**Background**

A distribution warehouse moves its shipping labels between several packing lines. It needs one machine on wheels that prints a label, applies it to the leading face of a passing case, and carries the case on its own belt conveyor: a mobile print-and-apply case labeller. The builder makes packaging machines in small batches, about 60 of this one a year.

**Goals**

- Label 15 cases a minute, each up to 400 mm long, 250 to 360 mm wide, 800 mm tall and 25 kg. Cases run along the belt edge nearest the labeller.
- Carry 500 N of cases on the conveyor at once.
- Apply labels up to 102 mm wide and 180 mm long.
- Let one operator set the label's centre anywhere from 110 to 750 mm above the belt, without tools.
- Roll over a smooth floor, pushed by two people, then stand firm. Mass at most 260 kg.

**Constraints**

- Belt top 724 mm above the floor, to match the neighbouring conveyors.
- Machine within 2,050 x 1,950 mm of floor and 1,950 mm high, mains cord excluded.
- Supply: 115 V, 60 Hz, single phase, at most 900 W; compressed air at 5.5 bar.
- Label rolls 305 mm in diameter on 76.2 mm cores.
- The customer fits his own case guides, with clamps for 12.7 mm rod.
- Gaps at running nips of 5 mm at most (EN 619). An emergency stop within reach on both sides. After a stop nothing restarts by itself.
- Dry indoor use, with paper and carton dust.
- No moulds, castings or press tools made for this machine. Two fitters assemble it with hand tools.

## Design

**1. What the brief asks of the machine**

The leading face points along the belt, so the label must enter the path of the cases and leave it again. The worst loads are 500 N in the middle of the bed, a head that I estimate at 50 kg with a full roll, and an arm stopped many times a minute.

**2. One base for conveyor and labeller**

Two separate trolleys would need aligning after every move. I weld one base of 101.6 x 76.2 mm steel tube: a spine under the belt, a branch to one side, and feet across their ends. Four casters stand under the conveyor and one under the foot beyond the column. Levelling feet and bolts take the weight when it is parked.

**3. Reaching the leading face: a swinging arm**

A straight stroke from beside the belt reaches only the case's side. One from above would have to clear an 800 mm case each cycle. An arm turning 90 degrees about an upright axis brings the pad from the printer to face the oncoming case. On return it first moves ahead of the case.

- The pad's middle is 408 mm from the axis. A 10 N m pneumatic vane actuator pushes there with about 25 N, so a blocked arm yields.
- With an estimated inertia of 0.21 kg m², full speed of 6.28 rad/s stores 4.1 J. The air adds 10 N m x 0.5 rad = 5 J while braking. Each shock absorber is rated at 14.7 J. Only 22 mm from the axis, it also meets the arm as 0.21 / 0.022² = 434 kg, pushed by 455 N; its ratings for both have to be confirmed.
- The pad still travels at 6.28 rad/s x 0.408 m = 2.6 m/s, and can hurt someone at the belt. Clear screens must close off its sweep on both sides; their height over the full lift, the reach past their ends and access to the labels have to be worked out.
- The pad turns 5 degrees each way on a post, to lie flat on a skewed case.

The arm sweeps about 520 mm of belt. With its travel time, cases need a gap of about 660 mm.

**4. Printer on its side**

The pad is upright, so the label should leave the printer upright. I lay a bought print engine on its side and stand all reel axes vertically on one 12.7 mm aluminium head plate. The label passes straight from peel edge to pad.

- **Supply:** a leather band brakes a 76 mm drum. Over 205 degrees at friction 0.45, a 20 N spring gives (100 - 20) N x 0.038 m = 3 N m. A sprung dancer releases it as the web pulls.
- **Rewind:** 350 rpm on the empty 25 mm spindle gives 0.46 m/s, above the engine's 0.406 m/s. The motor gives 0.2 N m x 2, or about 0.37 N m after belt losses; a felt clutch slips at 0.35 N m as the coil grows.

**5. Height: a hand-cranked screw in the column**

Height changes only between batches, so a motor with its limit switches earns little. A rack would need a brake against 500 N. A Tr18x4 screw has a lead angle of 4.5 degrees, below the friction angle of about 6 degrees at 0.1, and a lever locks the carriage as well.

The head's centre of mass lies about 420 mm from the screw. That puts roughly 1.9 kN on the acetal guide pads, top and bottom. Weight plus pad friction is about 1,260 N, so at a thread friction of 0.15 the crank needs 1,260 N x 8 mm x 0.24 = 2.4 N m, or 30 N at its 80 mm radius. The screw hangs from a thrust bearing at the top, so the weight cannot buckle it. It runs inside a 76.2 x 152.4 mm slotted profile, which covers it except for a 12.7 mm slot.

**6. Conveyor bed and drive**

A roller bed would save friction that the drive can spare. A sliding belt needs about 0.35 x 540 N = 190 N, or 10 N m at the pulley. The 370 W motor gives 2.05 N m x 20 x 0.7 x 19/13 = 42 N m at 59 rpm, which is 0.33 m/s.

- The gearmotor hangs lengthwise under the bed and drives by chain. Beside the pulley, the 165 mm motor would stick out further than the chain guard's 95 mm.
- The bed is two folded 2.66 mm steel pans, bolted at mid-length. The worst moment, 500 N x 1.05 m / 4 = 131 N m, loads each splice screw with 1.1 kN.
- With 500 N in the slack run, friction of 0.3 over half a turn transmits 780 N, about the drive's rated pull. Jack screws set this at the tail.
- Two snub rollers lift the return run into the bed, clear of the leg heads.

**7. Nips**

The drive pan's deck ends 4 mm from the lagging, and a bar below the pulley follows it at 4 mm. At the tail the pulley moves 30 mm for tensioning, which would open a fixed gap too far. A filler therefore rides with the pulley and slides under the deck.

Below the tail pulley, a sheet guard alone would leave 11 to 14 mm beside the belt. The tail plates therefore carry the same bar as the drive plates. The guard is screwed to the bar and slotted where it hangs from the pan: with its pan screws slackened it moves with the pulley, and tensioning opens no gap between them.

The rewind's light belt under the head pulls with about 11 N. A tray folded from 1.5 mm sheet encloses it from below, with openings under 5 mm round the clutch spring and along the head plate.

**8. Power, air, cables and hoses**

A stop button on the bed and another on the yoke open one contactor. It stays open until start is pressed. The air vents too, and a soft-start valve then refills it slowly, so an arm left out creeps home. Mains, stop circuit and belt signal reach the head in a free-hanging loop that pulls out over the 750 mm lift. Pad hoses loop round the swing axis and are clipped to the arm.

**9. Making, at 60 a year**

- Base: sawn tube, drilled in a jig, welded, powder-coated.
- Bed, boxes and guards: laser-cut sheet, folded where needed.
- Head and lift plates: laser-cut or sawn aluminium, milled where they need seats or grooves, anodised.
- Spindles, drums, housings and hubs: turned.
- Bought: motor, reducer, chain, bearings, belt, screw with nut, actuator, valves, print engine, inverter, sensors and casters.

**10. Assembly and service**

1. Weld and coat the base; fit casters, feet and legs.
2. Slide the tail pulley and its take-up onto the pans, splice them, fit the drive pulley, and bolt the bed to the legs.
3. Hang the gearmotor; fit chain and guard.
4. Fit the electrics under the bed, thread and lace the belt, then add nip guards and guide bars.
5. Build the column with its screw and carriage; clamp it to the branch.
6. Fit the yoke. Lower on the bench-built head, then add beam and arm.
7. Run cables and hoses; test earth, stops and belt tracking.

The laced belt comes off without removing a pulley. A quarter turn of a key frees the wound liner.

**11. Check against the brief**

The model that follows still lacks the arm's screens, the platen's cover, upturned sides on the nip guards and the inverter's protection from dust. All of them hold up its release.

- **15 cases a minute:** 0.33 m/s over 400 + 660 mm gives about 19. To be tested.
- **500 N on the bed:** met; 10 N m needed, 42 N m available. At the splice, the screws press on the sheet with 1,100 N / (8 x 2.66 mm²) = 52 N/mm², and it yields at 235.
- **Labels 102 x 180 mm:** met; the pad is 205 x 112 mm.
- **Label centre 110 to 750 mm:** met, 90 to 840 mm.
- **Cases 800 mm tall:** met only with the guide bars lifted off. In place, they clear about 420 mm.
- **Cases 250 to 360 mm wide:** met; the pad covers the belt from 5 to 210 mm inside its near edge.
- **Belt top 724 mm:** met on the casters; the levelling feet raise it slightly. Whether the neighbouring conveyors allow that has to be asked of the buyer; if not, the legs must be shortened by the lift.
- **Floor and height:** met, about 1,835 x 1,775 mm with tail extended and casters swivelled, and 1,753 mm high.
- **Mass 260 kg:** budget 206 kg, possibly 231 kg as built, before the missing screens, platen cover and guard sides. To be weighed with them.
- **Rolling and standing firm:** to be tested.
- **Label rolls and guide rods:** met; a 76 mm hub on a 310 mm disc, and 12.7 mm posts.
- **900 W:** about 800 W estimated at full motor load. To be tested.
- **Nips:** met at both ends of the deck and at the bars under both pulleys, 3.7 to 4.7 mm, and at the rewind's belt, which its tray encloses. Missed along the sides of the nip guards, which lie 11 mm below the end plates: at the tail a finger can get in there, where the pulley runs toward its bar. The guards' sides must be folded up, to leave 5 mm at most. Missed too at the print engine's open platen. It needs a fixed cover, open by 5 mm at most where label and liner pass; how a new web is threaded behind it has to be worked out.
- **Stops:** one on each side; restart behaviour to be tested.
- **Paper and carton dust:** not shown. Pulley and reel bearings are sealed, but the inverter has open cooling slots. It needs a closed type or a filter.
- **Air at 5.5 bar:** open until the actuator's maker confirms 10 N m at the pressure left behind regulator and valves.
- **Making and assembly:** no made piece needs a mould, casting or press tool. Whether two fitters can handle bed and head has to be tried.

Trade-offs I accept: the full height range takes 188 crank turns. Web tension with a full roll depends on the leather keeping its friction of 0.45; this one isn't settled, and must be measured with dust on the band before release. The belt has no encoder, so label timing relies on the photo eye and the touch sensor at the pad.

design.py (build123d, millimetres) builds the pieces and their assembly, and ends with product, the parts list, where each made piece names the folder of its shop programs. Its other words: bodies: what moves as one, the first standing still; joins: how the copies of a body hold; joints: a tree, each at 0 in the pose drawn; stops: copies that meet at the end of a range; couples: gears, screws, belts and cables; followers: pushed along until they touch; springs: their two ends; cables: drawn only; order: each copy with the way it comes from, and how far; show: about six seconds of the product at work; carries: the load of its use; yearly: how many are made in a year; spec: the ratings, loads, sizes and flows of such a product; drives: what moves each axis; tools: tool points with their payload. Part 1 of 5:

FILE: design.py
"""Mobile print-and-apply case labeller: belt conveyor, hand-cranked column and a label head with a swing-arm tamp."""

import itertools
from functools import cache
from math import acos, asin, atan2, cos, degrees, hypot, pi, radians, sin

from build123d import *


# Stock gauges
GAUGE_16, GAUGE_14, GAUGE_12, GAUGE_11, SHEET, PLATE, END_T, HEAVY, THICK, SLAB, BAR = 1.52, 1.9, 2.66, 3.04, 4.76, 6.35, 7.94, 9.53, 12.7, 15.88, 19.05
BEND_R = {GAUGE_16: 1.6, GAUGE_14: 1.9, GAUGE_12: 2.7, GAUGE_11: 4, PLATE: 8}
WASHER_T = 1.6

# Base
TUBE_W, TUBE_H, TUBE_R = 101.6, 76.2, 6.4
TUBE_WALL, FOOT_WALL, CAP_GRIP = 3.2, 4.76, 0.06
SPINE_L, BRANCH_L, CROSS_FOOT_L, COLUMN_FOOT_L, CAP_T = 1219, 1194, 629, 476, 3
CASTER_H, WHEEL_D, WHEEL_W, CASTER_TRAIL = 120, 100, 32, 35
CASTER_Y, LEVELLER_Y, COLUMN_LEVELLER_X, LEVELLER_Z, LEVELLER_L = 265, 135, 190, 40, 150
RIVET_NUT_D, RIVET_FLANGE, VENT_D = 16, 2, 6.5
BASE_Z, BASE_TOP = CASTER_H + TUBE_H / 2, CASTER_H + TUBE_H
FOOT_X, COLUMN_FOOT_Y = (SPINE_L + TUBE_W) / 2, -(TUBE_W + BRANCH_L)
AXLE_DROP = CASTER_H - RIVET_FLANGE - WHEEL_D / 2

# Stands of 15-series profile: slots 8.2 wide at 38.1 pitch
CELL, SLOT_PITCH, SLOT_W, SLOT_LIP, SLOT_DEPTH, SLOT_ROOM, PORT_D = 76.2, 38.1, 8.2, 3.5, 12.3, 19, 6.8
LEG_X, COLUMN_X, COLUMN_Y, COLUMN_TOP = 526, 385, -1048, 1615
LEG_WALL, LEG_HOLE_D, LEG_HOLE_Z = 3.5, 9, (28, 89)
STAND_PLATE, COLUMN_FOOT_PLATE, STAND_BOLT, SPACER_WALL = 152, 165, 61, 3.2
STAND_Z, SPACER_L = BASE_TOP + THICK, 75.2  # the spacers are shorter than the tube is high, so that the bolts squeeze it
LEG_PORTS = list(itertools.product((-SLOT_PITCH / 2, SLOT_PITCH / 2), repeat=2))
COLUMN_PORTS = [(x, 3 * y) for x, y in LEG_PORTS]
STAND_BOLTS = list(itertools.product((-STAND_BOLT, STAND_BOLT), repeat=2))
STANDS = [(-LEG_X, 0), (LEG_X, 0), (COLUMN_X, COLUMN_Y)]

# Conveyor
CONVEYOR_L, BELT_W, BELT_TOP, BELT_T, PULLEY_D = 1778, 406, 724, 6, 101.6
BED_W, PAN_L, BED_LIP, LIP_BOLT_Y, CLINCH_D = 508, 730, 38, 238, 8.7
PULLEY_R, SIDE_Y = PULLEY_D / 2, BED_W / 2
PULLEY_X, AXIS_Z = CONVEYOR_L / 2 - BELT_T - PULLEY_R, BELT_TOP - BELT_T - PULLEY_R
BED_BOTTOM = AXIS_Z - PULLEY_R
LEG_L, LEG_BOLT_X = BED_BOTTOM - HEAVY - STAND_Z, 55
PAN_LINE = [(SIDE_Y - BED_LIP, -PULLEY_R), (SIDE_Y, -PULLEY_R), (SIDE_Y, PULLEY_R), (-SIDE_Y, PULLEY_R), (-SIDE_Y, -PULLEY_R), (BED_LIP - SIDE_Y, -PULLEY_R)]
BRACE, BRACE_L, BRACE_X = 31.75, 480, (-480, -130, 130, 480)
END_BOLT_X, SIDE_BOLTS, NUT_PLATE = 684, list(itertools.product((-28, 28), (-30, 30))), (80, 80, END_T)
END_PLATE_L, TAKE_UP, WINDOW = 208, (-10, 20), (154, 52, 34)
LUG_H, PUSH_LUG_X, SCREW_LUG_X, JACK_Y, LUG_TIP_Y, JACK_L = 22, -738, -690, 276, 290, 100
LUG_WINDOW, DECK_TONGUE = (26, 34), (806, 244)
NIP_GUARD, NIP_SCREW_X, NIP_DROP = (604, PULLEY_X - BAR, 248), (635, 705), 11
NIP_GAP, NIP_BAR_H, NIP_BAR_SCREW_Z, NIP_EAR = 4, 31, (-13, -27), 3  # EN 619: 5 at most at a nip
NIP_FLANGE, NIP_FLANGE_SCREWS = 18, [(NIP_GUARD[1] - GAUGE_14, y, -9) for y in (-150, 150)]  # hold each guard to its bar
FILLER_X, FILLER_TONGUE, FILLER_FOOT, FILLER_PLAY, FILLER_SCREWS = (31, 90), 135, 10, 0.3, [(52, 22), (78, 22)]  # from the tail pulley's axis
FILLER_TOP = PULLEY_R - GAUGE_12 - FILLER_PLAY
FILLER_LINE = [(SIDE_Y, FILLER_FOOT), (SIDE_Y, FILLER_TOP), (-SIDE_Y, FILLER_TOP), (-SIDE_Y, FILLER_FOOT)]
LACING_X, LACING, LACING_POINT = 790, (18, 1.2, 8), (1.4, 5)
PULLEY_L, PULLEY_WALL, CROWN, CROWN_L, DISC_INSET = 496, 3.2, 0.7, 100, 8
DRIVE_TUBE_D = 88.9  # under the lagging
SHAFT_D, SHAFT_END_Y, DRIVE_END_Y = 25.4, 294, 332
FLANGE_PITCH, FLANGE_TILT, FLANGE_EAR, RING_D, RING_SCREW = 76.2, 55, 11, 36, 27
PLATE_Y = SIDE_Y + END_T
SNUB_D, SNUB_WALL, SNUB_L, SNUB_AT, SNUB_AXLE_D, SNUB_RING = 48, 2.5, 420, (77, -35), 12, 4
SNUB_SEAT, SNUB_SPACER, GUARD_SPACER = (44, 15), (16, 13), (14, 7)
SNUB_X, SNUB_Z = PULLEY_X - SNUB_AT[0], AXIS_Z + SNUB_AT[1]
FLANGE_BOLTS = [(s * FLANGE_PITCH / 2 * cos(radians(FLANGE_TILT)), s * FLANGE_PITCH / 2 * sin(radians(FLANGE_TILT))) for s in (1, -1)]

# Belt drive: NEMA 56C motor, 20:1 worm reducer, ANSI No. 50 chain
REDUCER_X, REDUCER_Y, REDUCER_Z = 330, 170, 430
WORM_CENTRES, WORM_RATIO, OUTPUT_D = 44.45, 20, 22.2
MOTOR_FACE, MOTOR_D, MOTOR_L, MOTOR_PILOT, MOTOR_PCD, MOTOR_SHAFT_D, MOTOR_FLANGE = -115, 165, 275, 114.3, 149.2, 15.9, 10
MOTOR_PLATE_W, MOTOR_PLATE_BOLT_X, TENSION = 180, 60, 24
REDUCER_TOP = BED_BOTTOM - PLATE - SPACER_L
REDUCER_BOLTS = list(itertools.product((-50, 50), (-30, 30)))
CHAIN_PITCH, CHAIN_ROLLER, CHAIN_Y, TOOTH_W, SPROCKET_HUB, SMALL_TEETH, LARGE_TEETH = 15.875, 10.16, 322, 8.7, 16, 13, 19
KEY_L, KEY_Y, KEY_DEPTH, LARGE_HUB, SMALL_HUB = 25, 314, 3.6, 63.5, 47.6
CHAIN_SPAN = (REDUCER_X - PULLEY_X, REDUCER_Z - AXIS_Z)
CHAIN_L, CHAIN_ANGLE = hypot(*CHAIN_SPAN), degrees(atan2(-CHAIN_SPAN[1], -CHAIN_SPAN[0]))
GUARD_Y, GUARD_R, POST_L, STANDOFF_AT = 296, 62, 50, 72
BOSS_FLANGE, BOSS_BOLT = (120, 16), 52  # the bolts stand outside the chain, so that a key reaches them
MOTOR_THREAD, SPROCKET_THREAD = (9.525, 1.588), (6.35, 1.27)  # 3/8-16 UNC and 1/4-20 UNC
MOTOR_BOLT_L, SPROCKET_SCREW_L = 25.4, 7.9
GUARD_POSTS = [(CHAIN_SPAN[0] * k, CHAIN_SPAN[1] * k) for k in (0.2, 0.8)]
GUARD_STANDOFFS = [(-STANDOFF_AT, 0), (CHAIN_SPAN[0], CHAIN_SPAN[1] - BOSS_BOLT), (CHAIN_SPAN[0], CHAIN_SPAN[1] + BOSS_BOLT)]
GUARD_FACE_Y = GUARD_Y + GAUGE_14 + POST_L

# Guide stands
ROD_D, UPRIGHT_L, SHORT_POST_L, CROSS_ROD_L, CLAMP_OFFSET = 12.7, 470, 262, 650, 16
GANTRY_X, SHORT_POST_X, UPRIGHT_Y, CROSS_ROD_Z, LOW_CLAMP_Z, PARKED_CLAMP_Z, MID_CLAMP_Y = (-592, 500), (-415, -83), 300, 1095, 795, 745, (10, -40)
BRACKET_W, BRACKET_TOP, BRACKET_BOLTS, BRACKET_SLOT = 40, 33, (-34, 6), 40
BRACKET_LINE = [(101, BRACKET_TOP), (0, BRACKET_TOP), (0, -45)]
UPRIGHT_Z = AXIS_Z + BRACKET_TOP
POSTS = [(x, s) for x in GANTRY_X for s in (1, -1)] + list(zip(SHORT_POST_X, (-1, 1)))

# Boxes
BOX_L, BOX_W, BOX_H, BOX_LIP, COVER_PLAY = 210, 122, 112, 20, 0.6
BOX_LINE = [(BOX_LIP - BOX_L / 2, BOX_H), (-BOX_L / 2, BOX_H), (-BOX_L / 2, 0), (BOX_L / 2, 0), (BOX_L / 2, BOX_H), (BOX_L / 2 - BOX_LIP, BOX_H)]
COVER_Y, COVER_TOP = BOX_W / 2 + COVER_PLAY + GAUGE_16, BOX_H + GAUGE_16
COVER_LINE = [(COVER_Y, 1), (COVER_Y, COVER_TOP), (-COVER_Y, COVER_TOP), (-COVER_Y, 1)]
BOX_BOLTS, LID_SCREWS = list(itertools.product((-76, 76), (-40, 40))), list(itertools.product((-93, 93), (-40, 40)))
BOARD, BOARD_HOLES, RAIL_HOLES, STANDOFF_D, STANDOFF_H = (130, 96, 1.6), list(itertools.product((-60, 60), (-42, 42))), [(-60, 0), (60, 0)], 4.2, 8
GLAND_PITCH, GLAND_Z, GLAND_HOLE, LIP_RELIEF = 36, (60, 90), 16.3, (2, 5)
# Cable ways through the boxes' walls: end, column, row
MAINS_WAYS = {"cord": (-1, -1, 0), "inverter": (-1, 0, 0), "head": (-1, 1, 0), "head stop": (-1, -1, 1), "bed stop": (-1, 1, 1)}
SUPPLY_WAYS = {"feed": (-1, -1, 0), "engine mains": (-1, 0, 0), "24 V": (-1, 1, 0)}
CONTROL_WAYS = {"pendant": (-1, -1, 0), "engine": (-1, 0, 0), "supply": (-1, 1, 0), "belt": (-1, 0, 1), "eye": (1, -1, 0), "valves": (1, 0, 0), "rewind": (1, 1, 0), "touch": (1, -1, 1), "home": (1, 0, 1)}
VENT_AT = (41, -COVER_Y, 64)
EARTH_BAR, EARTH_BAR_X, EARTH_BAR_STUDS, EARTH_WAYS = (9, 68, 6.5), -90, [(0, -28), (0, 28)], (-16.5, -5.5, 5.5, 16.5)
COVER_EARTH_AT, BOND_Y, BOND_Z, BED_EARTH_X, COLUMN_EARTH_AT, HEAD_EARTH_AT = (-60, 0), (0, 36), 24, -420, (58, 0), (430, -640)
CONTACTOR_X, BREAKER_X, TERMINAL_X = -15, 25, 45
STATION, STATION_FLOOR, STATION_SCREWS, STATION_GLAND = (68, 53), 8, [(-27, 0), (27, 0)], (16, 14, 20)
BED_STOP_X, HEAD_STOP_X, START_Y = 248, 565, -850  # those on the head
HEADER_X, HEADER_Y, HEADER_H = 56, -42, 10
HEADERS = {"supply": (-HEADER_X, 29), "engine": (-HEADER_X, 4), "pendant": (-HEADER_X, -24), "belt": (-40, HEADER_Y), "rewind": (HEADER_X, 31), "valves": (HEADER_X, 12), "eye": (HEADER_X, -9), "home": (HEADER_X, -25), "touch": (40, HEADER_Y)}
HANGER_X, HANGER_Y, HANGER_W, HANGER_BOLT_X, HUNG_Z = -325, 145, 130, 40, 495
HANGER_LINE = [(SIDE_Y - 4, 0), (HANGER_Y, 0), (HANGER_Y, -220)]
HANGER_WINDOW, HANGER_WINDOW_Y = (88, 50, 6), 189  # lets the inverter's cooling air rise into the bed
HUNG_Y = HANGER_Y + GAUGE_11

# Lift
LIFT_DOWN, LIFT_UP, LEAD, LEAD_D, JOURNAL_D = 10, 740, 4, 18, 12  # screw Tr18x4
COLUMN_L, SCREW_Y, COLUMN_FRONT = COLUMN_TOP - THICK - STAND_Z, CELL / 2, CELL
CARRIAGE_Z, CARRIAGE_H, CARRIAGE_T, CHEEK_BACK = 737.5, 165, 25.4, 28
PAD_W, PAD_GAP, PAD_SEAT, PAD_KEY, PAD_PLAY, PAD_SCREW_Z = 25.4, 4, 2.5, (7.9, 10), 0.1, 33
SHIM_T = 0.46  # chosen at assembly to set the pads' play
CARRIAGE_HALF, CARRIAGE_BACK = CELL / 2 + PAD_GAP, COLUMN_FRONT + PAD_GAP
CARRIAGE_FRONT = CARRIAGE_BACK + CARRIAGE_T
CHEEK_SCREW_Z, TONGUE, TONGUE_SCREW_Z, NUT_LUG, LIFT_SLOT_W = (-66, 0, 66), (11, 60), 14, 28, 12.7
BUSH_D, CRANK_Z, CRANK_R, CRANK_ANGLE, HEIGHT, CRANK_PIN_Z = 16, 1633, 80, 217, 1753, 14
MOUNT_W, MOUNT_H = 110, 170
THRUST_D, THRUST_H, THRUST_SEAT, TOP_BUSH, END_FLOAT, PORT_THREAD = 26, 9, (26.2, 6), (14, 7, 20, 1), 0.1, 22
THRUST_Z, TOP_BUSH_Z = COLUMN_TOP - THRUST_SEAT[1], COLUMN_TOP - THICK - TOP_BUSH[3]

# Head, in plan coordinates of the machine
DECK = 745
UNDER = DECK - THICK
WEB_Z, WEB_W = 25, 108  # the web's lower edge: reel discs, collars and the engine's deck all end here; liner of a 4 in label
YOKE_H, YOKE_HALF, YOKE_END_Y, YOKE_SCREW_Y = 50.8, 244, -450, (-625, -585, -545)
YOKE_Z, YOKE_Y, YOKE_ARM_X = UNDER - YOKE_H / 2, COLUMN_Y + CARRIAGE_FRONT + BAR, YOKE_HALF - BAR / 2
YOKE_BOLTS, ARM_BOLT_Z = list(itertools.product((-28, 28), (-13.5, 13.5))), (-14, 14)
PLATE_LEFT, BEAM_X, BEAM_Y, LAP_X = COLUMN_X - YOKE_HALF, (-345, 139), (-550, -430), 85
HEAD_OUTLINE = [(PLATE_LEFT, -665), (600, -665), (720, -760), (880, -760), (880, -520), (760, -360), (PLATE_LEFT, -360), (PLATE_LEFT, BEAM_Y[1]), (LAP_X, BEAM_Y[1]), (LAP_X, BEAM_Y[0]), (PLATE_LEFT, BEAM_Y[0])]
LAP_SCREWS = list(itertools.product((99, 126), (-528, -452)))
ENGINE_SCREWS = list(itertools.product((305, 460), (-590, -390)))
ENGINE_OUTLINE, ENGINE_H, ENGINE_PANEL = [(230, -360), (230, -420), (272, -545), (530, -545), (530, -360)], 180, (272, 530, -615, -545, 50)
PLATEN_Z, BRIDGE_Z, GUIDE_D = (WEB_Z - 2, WEB_Z + WEB_W + 2), (WEB_Z + WEB_W + 4, WEB_Z + WEB_W + 13), 12
CONTROL_BOX, SUPPLY_BOX = (228, -545), (538, -545)
REGULATOR, REGULATOR_SCREWS, PENDANT_X, PENDANT_SCREW = (116, -700), (-728, -672), 240, 16
PENDANT_PLATE, PENDANT_PEGS = (92, 64, 5), [(-39, 24.4), (39, 24.4)]  # the terminal's shoulders rest on the pegs

# Swing-arm tamp
PIVOT, SWING, SWING_SHAFT_D, ACTUATOR, ACTUATOR_BOSS = (-275, -490), 90, 15, (98, 80), 28
ABSORBER_CAP, BEAM_RELIEF = (92, 34), (60, 1)
ACTUATOR_BOLTS = list(itertools.product((-30, 30), repeat=2))
BEAM_Z = UNDER - THICK
HOOD_X, HOOD_H, HOOD_SIDE_SCREW_X, HOOD_END_SCREW = -234, 165, -246, 30
HOOD_LINE = [(HOOD_X, BEAM_Y[1] + GAUGE_16), (BEAM_X[0] - GAUGE_16, BEAM_Y[1] + GAUGE_16), (BEAM_X[0] - GAUGE_16, BEAM_Y[0] - GAUGE_16), (HOOD_X, BEAM_Y[0] - GAUGE_16)]
HOOD_HOLE_X, HOOD_HOLE_Z, HOOD_HOLE_D = -308, (-72, -100, -128), 8
HUB_D, HUB_Z, ARM_Z, HUB_PCD, SWING_KEY = 50, 734, 756, 34, (5, 18)
HUB_SLIT, HUB_CLAMP_X, HUB_CLAMP_SEAT, HUB_SPOT_D, HUB_SCREW_ANGLES = 2, -16, 9, 11, (0, 100, -100)
ARM_KNEE, ARM_END, ARM_W, ARM_SCREW_Y = (265, 54), 438, 32, 56
CLIP_W, CLIP_T, CLIP_REACH, HOSE_CLIP_D, HOSE_CLIP_AT, LEAD_CLIP_D, LEAD_CLIP_AT = 9.5, 1, 12, 12, [(60, -9), (230, -9)], 4, (-170, -526)
PAD_BRACKET, PAD_BRACKET_SCREW_X, PAD_SETTING = (88, 38.1, 25.4), 35, 2
PAD_BLOCK, PAD_BLOCK_SCREW, PAD_POST_D, PAD_POST_BACK, PAD_FLOAT, PAD_TILT = (50.8, 37, 38.1), (16, 27), 12, 16, 0.3, 5
PLUNGER_L, PLUNGER_BALL, PLUNGER_STROKE, PAD_PLUNGER = 19, 6, 2.5, (20, 16)
TOUCH_SENSOR, TOUCH_SCREWS = (31, 20, 10.8), [(-12.7, 0), (12.7, 0)]
TAMP, TAMP_X, LABEL_Y, TAMP_Z = (205, 112), 119, -385, DECK + WEB_Z + WEB_W / 2
CHAMBER, TAMP_SCREWS, TAMP_HOLE_PITCH, TAMP_HOLES = (194, 84, 7, 3), list(itertools.product((-94, 0, 94), (-49, 49))), 18, (11, 5)
POCKET_W, POCKET_DEPTH = 66, 13.4
POCKET_X = (CHAMBER[0] - POCKET_W) / 2
VENTURI_AT, VENTURI_SCREW, VENTURI_H = (0, 14), 22, 14
MANIFOLD_BACK = LABEL_Y - PLATE - SLAB
PAD_POST_Y, PAD_BLOCK_Y, PAD_BLOCK_Z = MANIFOLD_BACK - PAD_POST_BACK, MANIFOLD_BACK - PAD_BLOCK[1], ARM_Z + THICK + PLATE + WASHER_T
# The block's corners meet the bracket at full tilt
PAD_BRACKET_Y = PAD_POST_Y - PAD_BLOCK[0] / 2 * sin(radians(PAD_TILT)) - (PAD_BLOCK[1] - PAD_POST_BACK) * cos(radians(PAD_TILT)) - PLATE
PLATEN, PLATEN_D, AIR_TUBE, AIR_TUBE_D, AIR_TUBE_Z, AIR_JETS = (256, LABEL_Y + 10), 20, (225, -372), 8, (-35, 131), [WEB_Z + WEB_W / 2 + 19 * k for k in range(-2, 3)]
AIR_TUBE_WALL, AIR_PLUG_SEAT, FITTING_L, FITTING_THREAD = 2.1, (3.98, 9), 18, 6.5
VALVE_X, VALVE_Y, VALVE_Z, VALVE_BRACKET_W, VALVE_SCREW, VALVE_TOP_Y, VALVE_BASE = -137, -500, 590, 122, 52, -476, 14
VALVE_COUNT, VALVE_PITCH = 5, 18
VALVE_LINE = [(40, 0), (0, 0), (0, -175)]
EYE, EYE_ANGLE, EYE_SCREWS = (-321, -446), 135, [(-4, 0), (12, 0)]  # it looks upstream, across the belt

# Reels, dancer and rewind drive; heights count from the head plate's top
SUPPLY, REWIND, IDLER, DANCER = (770, -698), (715, -392), (608, -484), (767, -626)
SUPPLY_DISC_D, REWIND_DISC_D, DISC_T, CORE_D, CORE_H, SPINDLE_D, SUPPLY_TOP, REWIND_TOP = 310, 200, SHEET, 76, 20, 25, 205, 188
DRUM_H = WEB_Z - DISC_T
HOUSING_D, HOUSING_FLANGE, HOUSING_L, HOUSING_PCD, REEL_BORE, REEL_SEAT, REEL_SPAN = 40, (64, 19), 37, 52, 15, 31.98, 34
REEL_ANGLE, CORE_GRIP, CORE_PLUNGER_Z = 33, 1.2, 9
DRIVE_PIN_D, DRIVE_PIN_L, DRIVE_PIN_AT, DRIVE_PIN_SEAT, DRIVE_PIN_HOLE, DRIVE_PIN_DEPTH = 6, 24, (-28, 0), 10, 6.5, 11
LINER_KEY_D, LINER_KEY_R, LINER_KEY_FLAT, LINER_KEY_FOOT, LINER_KEY_HEAD, LINER_KEY_PLAY = 8, 12, (1, 120), (4, 16), 12, 0.2
DANCER_L, DANCER_W, DANCER_HOME, DANCER_SWING, DANCER_HUB, DANCER_STOP_AT, STOP_PIN_D = 114, 22, -19, 50, 32, 80, 6
CROSSBAR, SPRING_EYE_X, EYE_REACH, SPRING_Z, ANCHOR = (-32, 62, 10, 26), (-25, 55), 6.3, 9, (864, -747)
BRAKE_R, BAND_W, BAND_T, BAND_WRAP, BAND_HOLE_AT, BAND_MARGIN = 38, 12, 3, 205, (22, 24), (5.5, 8)  # slack end, then fixed end
BAND_BLOCK, BAND_BLOCK_SCREWS = (THICK, 28, SLAB), [(0, -9), (0, 9)]
DANCER_Z, PIVOT_SHOULDER, PIVOT_DRAW = SPRING_Z - PLATE / 2, 20, 0.5
ROLLER_D, ROLLER_BORE, ROLLER_POST_D, ROLLER_POST_L, ROLLER_FLOAT, COLLAR_D, COLLAR_H = 19, 12.6, 12, 178, 0.9, 46, 8
ENTRY = (560, LABEL_Y - ROLLER_D / 2)  # leads the web straight into the engine
CLUTCH_D, CLUTCH_T, CLUTCH_Z, FELT_T, SHEAVE_W, CLUTCH_SPRING, CORD_D = 44, 8, -48.5, 2, 12, (14.4, 1.8, 16), 4
CLUTCH_PITCH_R, MOTOR_PITCH_R, REWIND_CENTRES, REWIND_POST_X, REWIND_MOTOR_PCD, REWIND_MOTOR_L = 32, 16, 100, 32, 31, 84
DANCER_COIL, BRAKE_COIL, HOOK_HOLE, HOOK_REACH, HOOK_SEAT = (12, 1.2), (9, 1), 2.6, 6.5, 0.7
REWIND_MOTOR = (REWIND[0], REWIND[1] - REWIND_CENTRES)
CORD_Z = CLUTCH_Z - FELT_T - SHEAVE_W / 2
SPRING_TOP = CORD_Z - SHEAVE_W / 2 - 2
REWIND_PLATE_Z = UNDER - POST_L - GAUGE_11
BELT_COVER, BELT_COVER_SCREWS = (46.5, -27, 137, POST_L + GAUGE_11 - 2, 3.5), [(-REWIND_POST_X, -15), (REWIND_POST_X, 15)]  # from the motor's axis

# ISO metric threads: pitch, tap drill, clearance hole
PITCH = {3: 0.5, 4: 0.7, 5: 0.8, 6: 1, 8: 1.25, 10: 1.5, 12: 1.75}
CORE = {3: 2.5, 4: 3.3, 5: 4.2, 6: 5, 8: 6.8, 10: 8.5, 12: 10.2}
CLEAR = {3: 3.4, 4: 4.5, 5: 5.5, 6: 6.6, 8: 9, 10: 11}
SINK, LEAD_IN = 2.24, 0.5

UP, DOWN, EAST, WEST, NORTH, SOUTH = (0, 0, 1), (0, 0, -1), (1, 0, 0), (-1, 0, 0), (0, 1, 0), (0, -1, 0)
RISING, HANGING = (Align.CENTER, Align.CENTER, Align.MIN), (Align.CENTER, Align.CENTER, Align.MAX)
SIDE = Rot(90, 0, 0)


def facing(way, points):
    """Places at the points, with z pointing out of the face."""
    return [Plane(tuple(p), z_dir=way).location for p in points]


def top(points, z=0, at=(0, 0)):
    return facing(UP, [(at[0] + x, at[1] + y, z) for x, y in points])


def bottom(points, z=0, at=(0, 0)):
    return facing(DOWN, [(at[0] + x, at[1] + y, z) for x, y in points])


def ring(pcd, count, start=0):
    return [(pcd / 2 * cos(a), pcd / 2 * sin(a)) for a in (radians(start + 360 * k / count) for k in range(count))]


def within(frames, places):
    return [frame * place for frame in frames for place in places]


def bore(d, depth, places):
    with Locations(*places):
        Cylinder(d / 2, depth, align=HANGING, mode=Mode.SUBTRACT)


def drill(d, depth, places):
    """Blind holes that end in the drill's point."""
    bore(d, depth, places)
    with Locations(*[p * Pos(Z=-depth) for p in places]):
        Cone(0, d / 2, 0.3 * d, align=HANGING, mode=Mode.SUBTRACT)


def tap(size, depth, places):
    """Blind tapped holes, drilled two and a half pitches deeper."""
    bore(size, depth, places)
    drill(CORE[size], depth + 2.5 * PITCH[size], places)


def sink(size, depth, places):
    """Countersunk clearance holes for ISO 10642."""
    bore(CLEAR[size], depth, places)
    with Locations(*places):
        Cone(CLEAR[size] / 2, SINK * size / 2, (SINK * size - CLEAR[size]) / 2, align=HANGING, mode=Mode.SUBTRACT)


def block(x0, x1, y0, y1, z0, z1, mode=Mode.ADD):
    with Locations((x0, y0, z0)):
        Box(x1 - x0, y1 - y0, z1 - z0, align=Align.MIN, mode=mode)


def boss(d, height, places):
    with Locations(*places):
        Cylinder(d / 2, height, align=RISING)


def outline(points, radius=0, plane=Plane.XY):
    with BuildSketch(plane) as sketch:
        Polygon(*points, align=None)
        if radius:
            fillet(sketch.vertices(), radius)
    return sketch.sketch


def turn(*points, mode=Mode.ADD):
    """Revolves an outline of (radius, z) about Z."""
    revolve(outline(points, plane=Plane.XZ), Axis.Z, mode=mode)


def folded(line, t, plane):
    """Section of a folded sheet: its outside follows the line, and the metal lies on the left."""
    corners = [Vector(*p) for p in line]
    left = [Vector(a.Y - b.Y, b.X - a.X).normalized() for a, b in zip(corners, corners[1:])]
    inner = [p + (a + b) * (t / (1 + a.dot(b))) for p, a, b in zip(corners, left[:1] + left, left + left[-1:])]
    with BuildSketch(plane) as sketch:
        Polygon(*corners, *inner[::-1], align=None)
        for points, radius in ((corners, BEND_R[t] + t), (inner, BEND_R[t])):
            fillet([sketch.vertices().sort_by_distance(p)[0] for p in points[1:-1]], radius)
    return sketch.sketch


def wrap(circles, plane=Plane.XY):
    """The area inside a taut band that runs anticlockwise round circles (x, y, r); one with a negative r presses from outside."""
    pairs = list(zip(circles, circles[1:] + circles[:1]))
    headings = [atan2(b[1] - a[1], b[0] - a[0]) - asin((b[2] - a[2]) / hypot(b[0] - a[0], b[1] - a[1])) for a, b in pairs]
    touch = lambda c, h: (c[0] + c[2] * sin(h), c[1] - c[2] * cos(h))
    with BuildSketch(plane) as sketch:
        with BuildLine():
            for (a, b), come, go in zip(pairs, headings, headings[1:] + headings[:1]):
                sweep_angle = (go - come) % (2 * pi) - (2 * pi if b[2] < 0 else 0)
                Line(touch(a, come), touch(b, come))
                ThreePointArc(touch(b, come), touch(b, come + sweep_angle / 2), touch(b, go))
        make_face()
    return sketch.sketch


def keyway(width, length, floor, z):
    """A round-ended keyway in a shaft along Z, open toward +X."""
    with BuildSketch(Plane.YZ.offset(floor)) as slot:
        with Locations((0, z)):
            SlotOverall(length, width, rotation=90)
    extrude(slot.sketch, width, mode=Mode.SUBTRACT)


def pipe(d, inside, length, start=0):
    with BuildPart() as part:
        with BuildSketch(Plane.XY.offset(start)):
            Circle(d / 2)
            if inside:
                Circle(inside / 2, mode=Mode.SUBTRACT)
        extrude(amount=length)
    return part.part


def rod(d, start, length):
    r, end = d / 2, start + length
    turn((0, start), (r - LEAD_IN, start), (r, start + LEAD_IN), (r, end - LEAD_IN), (r - LEAD_IN, end), (0, end))


def plain_rod(d, length):
    with BuildPart() as part:
        rod(d, -length / 2, length)
    return part.part


def tapped_rod(d, length, both_ends, depth=15):
    with BuildPart() as part:
        rod(d, 0, length)
        tap(6, depth, bottom([(0, 0)]) + top([(0, 0)] * both_ends, length))
    return part.part


# ---------------------------------------------------------------- Base


def base_tube(length, wall, holes, d, earth=()):
    with BuildPart() as part:
        with BuildSketch(Plane.YZ):
            RectangleRounded(TUBE_W, TUBE_H, TUBE_R)
            RectangleRounded(TUBE_W - 2 * wall, TUBE_H - 2 * wall, TUBE_R - wall, mode=Mode.SUBTRACT)
        extrude(amount=length / 2, both=True)
        bore(d, wall, bottom([(x, 0) for x in holes], -TUBE_H / 2))
        for x, side in earth:
            bore(4, wall, facing((0, side, 0), [(x, side * TUBE_W / 2, 0)]))
    return part.part


def make_spine():
    return base_tube(SPINE_L, TUBE_WALL, [0], VENT_D, [(BED_EARTH_X, 1)])


def make_branch():
    return base_tube(BRANCH_L, TUBE_WALL, [0], VENT_D, [(COLUMN_Y - COLUMN_FOOT_Y / 2, -1)])


def make_cross_foot():
    return base_tube(CROSS_FOOT_L, FOOT_WALL, [-CASTER_Y, -LEVELLER_Y, LEVELLER_Y, CASTER_Y], RIVET_NUT_D)


def make_column_foot():
    return base_tube(COLUMN_FOOT_L, FOOT_WALL, [-COLUMN_LEVELLER_X, 0, COLUMN_LEVELLER_X], RIVET_NUT_D)


def make_tube_cap():
    with BuildPart() as part:
        with BuildSketch(Plane.YZ):
            RectangleRounded(TUBE_W, TUBE_H, TUBE_R)
        extrude(amount=CAP_T)
        chamfer(part.faces().sort_by(Axis.X)[-1].edges(), 1.5)
        with BuildSketch(Plane.YZ):
            RectangleRounded(TUBE_W - 2 * FOOT_WALL + CAP_GRIP, TUBE_H - 2 * FOOT_WALL + CAP_GRIP, TUBE_R - FOOT_WALL)
            RectangleRounded(TUBE_W - 3 * FOOT_WALL, TUBE_H - 3 * FOOT_WALL, 1, mode=Mode.SUBTRACT)
        extrude(amount=-15)
    return part.part


def make_rivet_nut():
    with BuildPart() as part:
        turn((6, -RIVET_FLANGE), (11, -RIVET_FLANGE), (11, 0), (RIVET_NUT_D / 2, 0), (RIVET_NUT_D / 2, 20), (6, 20))
    return part.part


def make_caster_stem():
    with BuildPart() as part:
        turn((0, 22), (6, 22), (6, 0), (24, 0), (29, -3), (29, -4.9), (0, -4.9))
    return part.part


def make_caster_fork():
    with BuildPart() as part:
        turn((0, -5), (31, -5), (31, -14), (0, -14))
        for side in (1, -1):
            cheek = Plane.XZ.offset(side * (WHEEL_W / 2 + 2))
            extrude(outline([(-22, -13), (34, -13), (CASTER_TRAIL + 16, -AXLE_DROP), (CASTER_TRAIL - 20, -AXLE_DROP)], plane=cheek), 1.5, both=True)
            with BuildSketch(cheek):
                with Locations((CASTER_TRAIL, -AXLE_DROP)):
                    Circle(36)
            extrude(amount=1.5, both=True)
        with Locations(Pos(CASTER_TRAIL, 0, -AXLE_DROP) * SIDE):
            Cylinder(5, WHEEL_W + 18)
    return part.part


def make_caster_wheel():
    with BuildPart() as part:
        with Locations(Pos(CASTER_TRAIL, 0, -AXLE_DROP) * SIDE):
            Cylinder(WHEEL_D / 2, WHEEL_W)
        fillet(part.edges().filter_by(GeomType.CIRCLE), 7)
        bore(10.1, WHEEL_W, facing(NORTH, [(CASTER_TRAIL, WHEEL_W / 2, -AXLE_DROP)]))
    return part.part


def make_caster_pedal():
    with BuildPart() as part:
        extrude(outline([(31, -5), (31, -12), (62, -15), (105, -24), (105, -16), (62, -5)], plane=Plane.XZ), 15, both=True)
    return part.part


def make_levelling_foot():
    with BuildPart() as part:
        turn((0, 0), (20, 0), (20, 7), (10, 13), (10, 21), (6, 21), (6, LEVELLER_L), (0, LEVELLER_L))
    return part.part


# ---------------------------------------------------------------- Stands


def mirrored(quarter):
    half = quarter + [(-x, y) for x, y in quarter[::-1]]
    return half + [(-x, -y) for x, y in half]


def slotted_side(x, middles):
    """The points of T-slots in a face at x, in order of rising y."""
    half = [(0, SLOT_W / 2), (SLOT_LIP, SLOT_W / 2), (SLOT_LIP, SLOT_ROOM / 2), (SLOT_LIP + 2.5, SLOT_ROOM / 2), (SLOT_DEPTH, SLOT_W / 2)]
    return [p for y in middles for p in [(x - deep, y - wide) for deep, wide in half] + [(x - deep, y + wide) for deep, wide in half[::-1]]]


# The hollows of both profiles
VOID_ARM = [(34.6, 7), (31, 7), (24.5, 12.5), (16, 12.5), (12.5, 16)]
LEG_OUTLINE = mirrored(slotted_side(CELL / 2, [SLOT_PITCH / 2]) + [(CELL / 2, CELL / 2 - 2), (CELL / 2 - 2, CELL / 2)])
LEG_VOIDS = [mirrored(VOID_ARM + [(12.5, 22), (16, 25.6), (23, 28), (28, 34.6)])]
COLUMN_OUTLINE = mirrored(slotted_side(CELL / 2, [SLOT_PITCH / 2, 1.5 * SLOT_PITCH]) + [(CELL / 2, CELL - 2), (CELL / 2 - 2, CELL)] + [(y, x) for x, y in slotted_side(CELL, [SLOT_PITCH / 2])[::-1]])
MIDDLE_VOID = mirrored(VOID_ARM + [(12.5, 17.3)])
END_VOID = mirrored(VOID_ARM + [(y, x) for x, y in VOID_ARM[-3::-1]])[:16] + MIDDLE_VOID[12:]
COLUMN_VOIDS = [MIDDLE_VOID] + [[(s * x, s * (y + SCREW_Y)) for x, y in END_VOID] for s in (1, -1)]
LIFT_SLOT = (CARRIAGE_Z - STAND_Z - LIFT_DOWN - TONGUE[1] / 2, CARRIAGE_Z - STAND_Z + LIFT_UP + TONGUE[1] / 2)


def profile(points, voids, ports, tapped, length):
    extrude(outline(points), length)
    for void in voids:
        extrude(outline(void), length, dir=UP, mode=Mode.SUBTRACT)
    bore(PORT_D, length, top(ports, length))
    bore(8, PORT_THREAD, top(tapped, length) + bottom(tapped))


def make_leg():
    with BuildPart() as part:
        profile(LEG_OUTLINE, LEG_VOIDS, LEG_PORTS, LEG_PORTS, LEG_L)
        bore(LEG_HOLE_D, LEG_WALL, facing(SOUTH, [(0, -CELL / 2, z) for z in LEG_HOLE_Z]))
    return part.part


def make_column():
    with BuildPart() as part:
        profile(COLUMN_OUTLINE, COLUMN_VOIDS, LEG_PORTS + COLUMN_PORTS, COLUMN_PORTS, COLUMN_L)
        with BuildSketch(Plane.XZ.offset(-COLUMN_FRONT)):
            with Locations((0, sum(LIFT_SLOT) / 2)):
                SlotOverall(LIFT_SLOT[1] - LIFT_SLOT[0], LIFT_SLOT_W, rotation=90)
        extrude(amount=SLOT_LIP + 1, mode=Mode.SUBTRACT)
    return part.part


def stand_plate(length):
    with BuildSketch() as sketch:
        RectangleRounded(STAND_PLATE, length, 4)
    extrude(sketch.sketch, THICK)


def make_clamp_plate():
    with BuildPart() as part:
        stand_plate(STAND_PLATE)
        bore(8, THICK, top(STAND_BOLTS, THICK))
    return part.part


def make_leg_plate():
    with BuildPart() as part:
        stand_plate(STAND_PLATE)
        bore(CLEAR[8], THICK, top(STAND_BOLTS, THICK))
        sink(8, THICK, bottom(LEG_PORTS))
    return part.part


def make_column_plate():
    with BuildPart() as part:
        stand_plate(COLUMN_FOOT_PLATE)
        bore(CLEAR[8], THICK, top(STAND_BOLTS, THICK))
        sink(8, THICK, bottom(COLUMN_PORTS))
        bore(BUSH_D, THICK, top([(0, SCREW_Y)], THICK))
        bore(4, THICK, top([COLUMN_EARTH_AT], THICK))
    return part.part


def make_spacer():
    with BuildPart() as part:
        with BuildSketch():
            RectangleRounded(BAR, BAR, 1)
            Rectangle(BAR - 2 * SPACER_WALL, BAR - 2 * SPACER_WALL, mode=Mode.SUBTRACT)
        extrude(amount=SPACER_L)
    return part.part


def lip_bolts(x):
    return list(itertools.product((-x, x), (-LIP_BOLT_Y, LIP_BOLT_Y)))


def make_leg_head():
    with BuildPart() as part:
        with BuildSketch():
            RectangleRounded(STAND_PLATE, BED_W, 4)
        extrude(amount=HEAVY)
        bore(CLEAR[8], HEAVY, top(LEG_PORTS, HEAVY))
        bore(CLEAR[6], HEAVY, top(lip_bolts(LEG_BOLT_X), HEAVY))
    return part.part


# ---------------------------------------------------------------- Conveyor

LIP_NUTS = [(middle + x, y) for middle, half in ((-LEG_X, LEG_BOLT_X), (HANGER_X, HANGER_BOLT_X), (REDUCER_X, MOTOR_PLATE_BOLT_X), (LEG_X, LEG_BOLT_X)) for x, y in lip_bolts(half)]
NIP_SCREWS = list(itertools.product(NIP_SCREW_X, (-LIP_BOLT_Y, LIP_BOLT_Y)))
LIP_NUTS = [(-x, y) for x, y in NIP_SCREWS] + LIP_NUTS + NIP_SCREWS


def pan(end):
    """Half of the slider bed, from the seam at x = 0 toward the end -1 (tail) or 1 (drive)."""
    here = lambda points: [p for p in points if p[0] * end > 0]
    with BuildPart() as part:
        extrude(folded(PAN_LINE, GAUGE_12, Plane.YZ), PAN_L, dir=(end, 0, 0))
        for side in (1, -1):
            splices = here([(x + middle, side * SIDE_Y, z) for middle in (0, end * END_BOLT_X) for x, z in SIDE_BOLTS])
            brackets = here([(x, side * SIDE_Y, z) for x, s in POSTS if s == side for z in BRACKET_BOLTS])
            bore(CLEAR[8], GAUGE_12, facing((0, side, 0), splices))
            bore(CLINCH_D, GAUGE_12, facing((0, side, 0), brackets))
        bore(CLINCH_D, GAUGE_12, bottom(here(LIP_NUTS), -PULLEY_R))
        if end > 0:
            block(PAN_L, DECK_TONGUE[0], -DECK_TONGUE[1], DECK_TONGUE[1], PULLEY_R - GAUGE_12, PULLEY_R)  # closes the gap at the drive pulley to 4
            bore(4, GAUGE_12, facing(NORTH, [(BED_STOP_X + x, SIDE_Y, z) for x, z in STATION_SCREWS]))
        else:
            bore(4, GAUGE_12, bottom([(BED_EARTH_X, LIP_BOLT_Y)], -PULLEY_R))
            with Locations((SCREW_LUG_X + THICK / 2, 0, 0)):
                Box(LUG_WINDOW[0], BED_W, LUG_WINDOW[1], mode=Mode.SUBTRACT)
    return part.part


def make_tail_pan():
    return pan(-1)


def make_drive_pan():
    return pan(1)


def make_bed_brace():
    with BuildPart() as part:
        extrude(outline([(0, 0), (BRACE, 0), (BRACE, TUBE_WALL), (TUBE_WALL, TUBE_WALL), (TUBE_WALL, BRACE), (0, BRACE)]), BRACE_L / 2, both=True)
    return part.part


def make_nut_plate():
    with BuildPart() as part:
        with BuildSketch():
            RectangleRounded(*NUT_PLATE[:2], 5)
        extrude(amount=NUT_PLATE[2])
        bore(8, NUT_PLATE[2], bottom(SIDE_BOLTS))
    return part.part


def make_jack_plate():
    """A nut plate that carries a screw lug, which reaches out through the pan."""
    return make_nut_plate()


def make_nip_guard():
    """Lies under a pulley and its snub roller, about 9 from the belt and 3 from the roller. Its flange is screwed to the nip bar, and its slots let it follow the take-up; origin under the middle of the bed."""
    near, far, half = NIP_GUARD
    with BuildPart() as part:
        extrude(folded([(far, -NIP_FLANGE), (far, GAUGE_14), (near, GAUGE_14)], GAUGE_14, Plane.XZ), half, both=True)
        fillet(part.edges().filter_by(Axis.Z).group_by(Axis.X)[0], 6)
        bore(CLEAR[6], GAUGE_14, facing(WEST, NIP_FLANGE_SCREWS))
        with BuildSketch():
            with Locations(*[(x - sum(TAKE_UP) / 2, y) for x, y in NIP_SCREWS]):
                SlotCenterToCenter(TAKE_UP[1] - TAKE_UP[0], CLEAR[6])
        extrude(amount=GAUGE_14, mode=Mode.SUBTRACT)
    return part.part


def make_nip_spacer():
    return pipe(*GUARD_SPACER, NIP_DROP)


def make_tail_filler():
    """Closes the tail pulley's nip from above. It rides on the take-up plates, and its tongue slides under the pan; origin on the pulley's axis."""
    near, far = FILLER_X
    with BuildPart() as part:
        extrude(folded(FILLER_LINE, GAUGE_11, Plane.YZ.offset(near)), far - near, dir=EAST)
        block(far, FILLER_TONGUE, -DECK_TONGUE[1], DECK_TONGUE[1], FILLER_TOP - GAUGE_11, FILLER_TOP)
        for side in (1, -1):
            bore(6, GAUGE_11, facing((0, side, 0), [(x, side * SIDE_Y, z) for x, z in FILLER_SCREWS]))
    return part.part


def make_nip_bar():
    """Stands square to a pulley's underside, and follows belt and pulley at one gap; origin on the pulley."""
    notch = BELT_W / 2 + NIP_GAP
    half = [(SIDE_Y, -NIP_GAP - NIP_BAR_H), (SIDE_Y, -NIP_GAP), (notch, -NIP_GAP), (notch, -NIP_GAP - BELT_T)]
    with BuildPart() as part:
        extrude(outline(half + [(-x, y) for x, y in half[::-1]]), BAR)
        for side in (1, -1):
            tap(6, 14, facing((side, 0, 0), [(side * SIDE_Y, z, BAR / 2) for z in NIP_BAR_SCREW_Z]))
        tap(6, 12, bottom([(y, z - NIP_DROP - GAUGE_14) for _, y, z in NIP_FLANGE_SCREWS]))
    return part.part


def end_plate():
    """Origin on the pulley's axis, x toward the bed."""
    with BuildSketch() as sketch:
        Circle(PULLEY_R)
        Rectangle(END_PLATE_L, PULLEY_D, align=(Align.MIN, Align.CENTER))
        fillet(sketch.vertices().group_by(Axis.X)[-1], 6)
        with Locations((BAR / 2, -PULLEY_R - NIP_GAP - NIP_BAR_H)):  # carries the nip bar
            RectangleRounded(BAR + 2 * NIP_EAR, NIP_BAR_H + 4 * NIP_GAP, NIP_EAR, align=(Align.CENTER, Align.MIN))
        Circle(SHAFT_D / 2 + 3.3, mode=Mode.SUBTRACT)
    extrude(sketch.sketch, END_T)
    bore(8, END_T, bottom(FLANGE_BOLTS))
    bore(CLEAR[6], END_T, bottom([SNUB_AT] + NIP_BAR_SCREWS))


def make_tail_plate():
    with BuildPart() as part:
        end_plate()
        with BuildSketch():
            with Locations(*[(PULLEY_X - END_BOLT_X + x + sum(TAKE_UP) / 2, y) for x, y in SIDE_BOLTS]):
                SlotCenterToCenter(TAKE_UP[1] - TAKE_UP[0], CLEAR[8])
            with Locations((WINDOW[0], 0)):
                RectangleRounded(*WINDOW[1:], 4)
        extrude(amount=END_T, mode=Mode.SUBTRACT)
        bore(CLEAR[6], END_T, bottom(FILLER_SCREWS))
    return part.part


NIP_BAR_SCREWS = [(BAR / 2, z - PULLEY_R) for z in NIP_BAR_SCREW_Z]


def make_drive_plate():
    with BuildPart() as part:
        end_plate()
        bore(CLEAR[8], END_T, bottom(SIDE_BOLTS, at=(PULLEY_X - END_BOLT_X, 0)))
        bore(6, END_T, bottom([(STANDOFF_AT, 0)]))
    return part.part


def lug(root):
    with BuildSketch(Plane.YZ) as sketch:
        with Locations((root - JACK_Y, 0)):
            Rectangle(LUG_TIP_Y - root, LUG_H, align=(Align.MIN, Align.CENTER))
        fillet(sketch.vertices().group_by(Axis.X)[-1], 5)
    extrude(sketch.sketch, THICK / 2, both=True)


def make_push_lug():
    with BuildPart() as part:
        lug(PLATE_Y)
    return part.part


def make_screw_lug():
    with BuildPart() as part:
        lug(SIDE_Y - GAUGE_12)
        bore(10, THICK, facing(EAST, [(THICK / 2, 0, 0)]))
    return part.part


def make_tail_tube():
    end, inside = PULLEY_L / 2, PULLEY_R - PULLEY_WALL
    with BuildPart() as part:
        turn((inside, -end), (PULLEY_R - CROWN, -end), (PULLEY_R, CROWN_L - end), (PULLEY_R, end - CROWN_L), (PULLEY_R - CROWN, end), (inside, end))
    return part.part


def make_drive_tube():
    return pipe(DRIVE_TUBE_D, DRIVE_TUBE_D - 2 * PULLEY_WALL, PULLEY_L, -PULLEY_L / 2)


def make_lagging():
    return pipe(PULLEY_D, DRIVE_TUBE_D + 0.1, PULLEY_L, -PULLEY_L / 2)


def make_tail_disc():
    return pipe(PULLEY_D - 2 * PULLEY_WALL - 0.4, SHAFT_D + 0.3, PLATE, -PLATE / 2)


def make_drive_disc():
    return pipe(DRIVE_TUBE_D - 2 * PULLEY_WALL - 0.4, SHAFT_D + 0.3, PLATE, -PLATE / 2)


def make_tail_shaft():
    return plain_rod(SHAFT_D, 2 * SHAFT_END_Y)


def make_drive_shaft():
    with BuildPart() as part:
        rod(SHAFT_D, -SHAFT_END_Y, SHAFT_END_Y + DRIVE_END_Y)
        keyway(PLATE, KEY_L, SHAFT_D / 2 - KEY_DEPTH, KEY_Y)  # ANSI 1/4 in square key
    return part.part


def make_flange_housing():
    with BuildPart() as part:
        extrude(wrap([(*FLANGE_BOLTS[0], 11), (*ring(2, 1, FLANGE_TILT + 90)[0], 34.5), (*FLANGE_BOLTS[1], 11), (*ring(2, 1, FLANGE_TILT - 90)[0], 34.5)]), FLANGE_EAR)
        turn((0, 0), (30, 0), (28, 20), (26, 22), (24, 22), (24, 20), (0, 20))
        bore(RING_D + 0.1, 22, bottom([(0, 0)]))
        bore(CLEAR[8], FLANGE_EAR, bottom(FLANGE_BOLTS))
    return part.part


def make_flange_ring():
    with BuildPart() as part:
        add(pipe(RING_D, SHAFT_D + 0.04, 30, 2))
        bore(6, RING_D / 2, facing(EAST, [(RING_D / 2, 0, RING_SCREW)]))
    return part.part


def make_snub_tube():
    end, inside, seat, depth = SNUB_L / 2, SNUB_D / 2 - SNUB_WALL, SNUB_SEAT[0] / 2 - 0.02, SNUB_SEAT[1]
    half = [(SNUB_D / 2, end), (seat + LEAD_IN, end), (seat, end - LEAD_IN), (seat, end - depth), (inside, end - depth)]
    with BuildPart() as part:
        turn(*half, *[(r, -z) for r, z in half[::-1]])
    return part.part


def make_snub_axle():
    return tapped_rod(SNUB_AXLE_D, BED_W, True)


def make_snub_spacer():
    return pipe(*SNUB_SPACER, SIDE_Y - SNUB_L / 2 - SNUB_RING - 0.5)


def make_snub_bearing():
    with BuildPart() as part:
        turn((9.05, -14), (SNUB_SEAT[0] / 2, -14), (SNUB_SEAT[0] / 2, 0), (SNUB_D / 2, 0), (SNUB_D / 2, 1.5), (9.05, 1.5))
    return part.part


def make_snub_ring():
    return pipe(18, SNUB_AXLE_D + 0.2, 14 + SNUB_RING, -14)


LACING_POINTS = [(side * (LACING[0] / 2 - LACING_POINT[0]), (k - (BELT_W // LACING[2] - 1) / 2) * LACING[2]) for side in (-1, 1) for k in range(BELT_W // LACING[2])]


def make_belt():
    def loop(grown):
        pulley, snub = PULLEY_R + grown, grown - BELT_T - SNUB_D / 2
        return wrap([(PULLEY_X, 0, pulley), (-PULLEY_X, 0, pulley), (-SNUB_X, SNUB_AT[1], snub), (SNUB_X, SNUB_AT[1], snub)], Plane.XZ)

    with BuildPart() as part:
        extrude(loop(BELT_T), BELT_W / 2, both=True)
        extrude(loop(0), BELT_W / 2, both=True, mode=Mode.SUBTRACT)
        with Locations((LACING_X, 0, PULLEY_R + BELT_T)):  # skived for the lacing
            Box(LACING[0], BELT_W, LACING[1], align=HANGING, mode=Mode.SUBTRACT)
        bore(*LACING_POINT, top(LACING_POINTS, PULLEY_R + BELT_T, (LACING_X, 0)))
    return part.part


def make_belt_lacing():
    length, thick, pitch = LACING
    with BuildPart() as part:
        Box(3, BELT_W, thick, align=HANGING)
        with GridLocations(1, pitch, 1, BELT_W // pitch):
            Box(length, pitch / 2, thick, align=HANGING)
        boss(*LACING_POINT, bottom(LACING_POINTS))
    return part.part

# ---------------------------------------------------------------- Belt drive


def make_motor_plate():
    with BuildPart() as part:
        with BuildSketch():
            RectangleRounded(MOTOR_PLATE_W, BED_W, 6)
            with Locations(*lip_bolts(MOTOR_PLATE_BOLT_X)):
                SlotCenterToCenter(TENSION, CLEAR[6], mode=Mode.SUBTRACT)
        extrude(amount=PLATE)
        bore(CLEAR[8], PLATE, bottom(REDUCER_BOLTS, at=(0, REDUCER_Y)))
    return part.part


ON_WORM = Plane((MOTOR_FACE, 0, WORM_CENTRES), x_dir=UP, z_dir=EAST).location
MOTOR_BOLTS = ring(MOTOR_PCD, 4, 45)
BOSS_Y, NOSE_Y, CASE_TOP, MOTOR_KEY_Z, MOTOR_GLAND_Y = PLATE_Y - REDUCER_Y, GUARD_Y - 2 - REDUCER_Y, REDUCER_TOP - REDUCER_Z, 28, 108


def make_reducer():
    with BuildPart() as part:
        extrude(outline([(-68, -62), (68, -62), (68, CASE_TOP), (-68, CASE_TOP)], 6, Plane.XZ), 43, both=True)
        boss(96, BOSS_Y, facing(NORTH, [(0, 0, 0)]))
        boss(*BOSS_FLANGE, facing(SOUTH, [(0, BOSS_Y, 0)]))
        boss(56, NOSE_Y, facing(NORTH, [(0, 0, 0)]))  # outer bearing housing
        boss(90, 50, facing(SOUTH, [(0, 0, 0)]))
        boss(MOTOR_D, MOTOR_FLANGE, [ON_WORM])
        boss(70, 190, [ON_WORM])
        boss(14, 56, facing(SOUTH, [(0, 0, 80)]))  # vent plug
        bore(78, 56, facing(NORTH, [(0, 28, 0)]))
        bore(OUTPUT_D + 0.1, NOSE_Y + 42, facing(NORTH, [(0, NOSE_Y, 0)]))
        bore(MOTOR_PILOT + 0.1, 4, within([ON_WORM], bottom([(0, 0)])))
        bore(30.1, 182, within([ON_WORM], bottom([(0, 0)])))
        bore(CLEAR[10], MOTOR_FLANGE, within([ON_WORM], bottom(MOTOR_BOLTS)))
        bore(8, 22, top(REDUCER_BOLTS, CASE_TOP))
        bore(6, BOSS_FLANGE[1], facing(NORTH, [(0, BOSS_Y, z) for z in (-BOSS_BOLT, BOSS_BOLT)]))
    return part.part


def make_worm():
    with BuildPart() as part:
        turn((0, 6), (15, 6), (15, 70), (12, 70), (12, 160), (15, 160), (15, 181.9), (0, 181.9))
        bore(MOTOR_SHAFT_D + 0.04, 52, bottom([(0, 0)]))
        block(0, MOTOR_SHAFT_D / 2 + 2.2, -SHEET / 2, SHEET / 2, 0, 50, Mode.SUBTRACT)
    return part.part


def make_worm_wheel():
    r, end = OUTPUT_D / 2, DRIVE_END_Y - REDUCER_Y
    with BuildPart() as part:
        turn((0, -41.9), (r, -41.9), (r, -27.9), (17, -27.9), (17, -11), (32, -11), (32, 11), (17, 11), (17, 27.9), (r, 27.9), (r, end), (0, end))
        keyway(SHEET, KEY_L, r - 2.7, KEY_Y - REDUCER_Y)
    return part.part


def make_motor():
    r = MOTOR_D / 2
    with BuildPart() as part:
        turn((0, 3), (MOTOR_PILOT / 2, 3), (MOTOR_PILOT / 2, 0), (r, 0), (r, -22), (r - 4, -24), (r - 4, -205), (r + 4, -205), (r + 4, -255), (r - 2, -269), (r - 14, -MOTOR_L), (0, -MOTOR_L))
        block(-35, 35, r - 12, r + 45, -150, -70)  # terminal box
        extrude(outline([(-37, -152), (37, -152), (37, -68), (-37, -68)], 5, Plane.XZ.offset(-r - 45)), 2, dir=NORTH)  # its lid
        boss(7, 2.5, facing(NORTH, [(x, r + 47, z) for x in (-30, 30) for z in (-145, -75)]))
        boss(20, 14, bottom([(0, MOTOR_GLAND_Y)], -150))
        turn((0, -25), (64, -25), (64, -60), (40, -60), (40, -150), (64, -150), (64, -185), (0, -185), mode=Mode.SUBTRACT)
        bore(2 * r - 6, 46, top([(0, 0)], -215))
        bore(MOTOR_SHAFT_D + 0.1, 230, top([(0, 0)], 3))
        bore(16, 6, bottom(ring(100, 12) + ring(50, 6), -MOTOR_L))
        bore(MOTOR_THREAD[0], 19, top(MOTOR_BOLTS))
    return part.part


def make_motor_bolt():
    r = MOTOR_THREAD[0] / 2
    with BuildPart() as part:
        turn((0, 0), (r, 0), (r, LEAD_IN - MOTOR_BOLT_L), (r - LEAD_IN, -MOTOR_BOLT_L), (0, -MOTOR_BOLT_L))
        hexagon(14.3, 0, 6)
    return part.part


def make_motor_rotor():
    r = MOTOR_SHAFT_D / 2
    with BuildPart() as part:
        turn((0, 48), (r, 48), (r, -25.1), (11, -25.1), (11, -60), (39.6, -60), (39.6, -150), (11, -150), (11, -184.9), (r, -184.9), (r, -225), (14, -225), (14, -250), (66, -250), (66, -253), (0, -253))
        with Locations((0, 0, -250)), PolarLocations(44, 6):
            Box(44, 2.5, 24, align=RISING)
        keyway(SHEET, KEY_L, r - 2.7, MOTOR_KEY_Z)
    return part.part


def make_key(width, length):
    with BuildPart() as part:
        with BuildSketch(Plane.YZ):
            SlotOverall(length, width, rotation=90)
        extrude(amount=width)
    return part.part


def pitch_radius(teeth):
    return CHAIN_PITCH / 2 / sin(pi / teeth)


def sprocket(teeth, shaft, key, key_top, hub):
    r = pitch_radius(teeth)
    with BuildPart() as part:
        with BuildSketch():
            Circle(r + 4)
            with PolarLocations(r, teeth):
                Circle(CHAIN_ROLLER / 2 + 0.05, mode=Mode.SUBTRACT)
                Polygon((-2, -4.6), (6, -8.2), (6, 8.2), (-2, 4.6), align=None, mode=Mode.SUBTRACT)
        extrude(amount=TOOTH_W / 2, both=True)
        boss(hub, SPROCKET_HUB, bottom([(0, 0)], -TOOTH_W / 2))
        bore(shaft + 0.04, TOOTH_W + SPROCKET_HUB, top([(0, 0)], TOOTH_W / 2))
        block(0, key_top + 0.1, -key / 2, key / 2, -TOOTH_W - SPROCKET_HUB, TOOTH_W, Mode.SUBTRACT)
        bore(SPROCKET_THREAD[0], hub / 2, facing(EAST, [(hub / 2, 0, SPROCKET_SCREW_Z)]))
    return part.part


def make_sprocket_set_screw():
    with BuildPart() as part:
        rod(SPROCKET_THREAD[0], -SPROCKET_SCREW_L, SPROCKET_SCREW_L)
        hexagon(3.2, -3, 0, Mode.SUBTRACT)
    return part.part


SPROCKET_SCREW_Z = -TOOTH_W / 2 - SPROCKET_HUB / 2
PULLEY_KEY_TOP, OUTPUT_KEY_TOP = SHAFT_D / 2 - KEY_DEPTH + PLATE, OUTPUT_D / 2 - 2.7 + SHEET


def make_large_sprocket():
    return sprocket(LARGE_TEETH, SHAFT_D, PLATE, PULLEY_KEY_TOP, LARGE_HUB)


def make_small_sprocket():
    return sprocket(SMALL_TEETH, OUTPUT_D, SHEET, OUTPUT_KEY_TOP, SMALL_HUB)
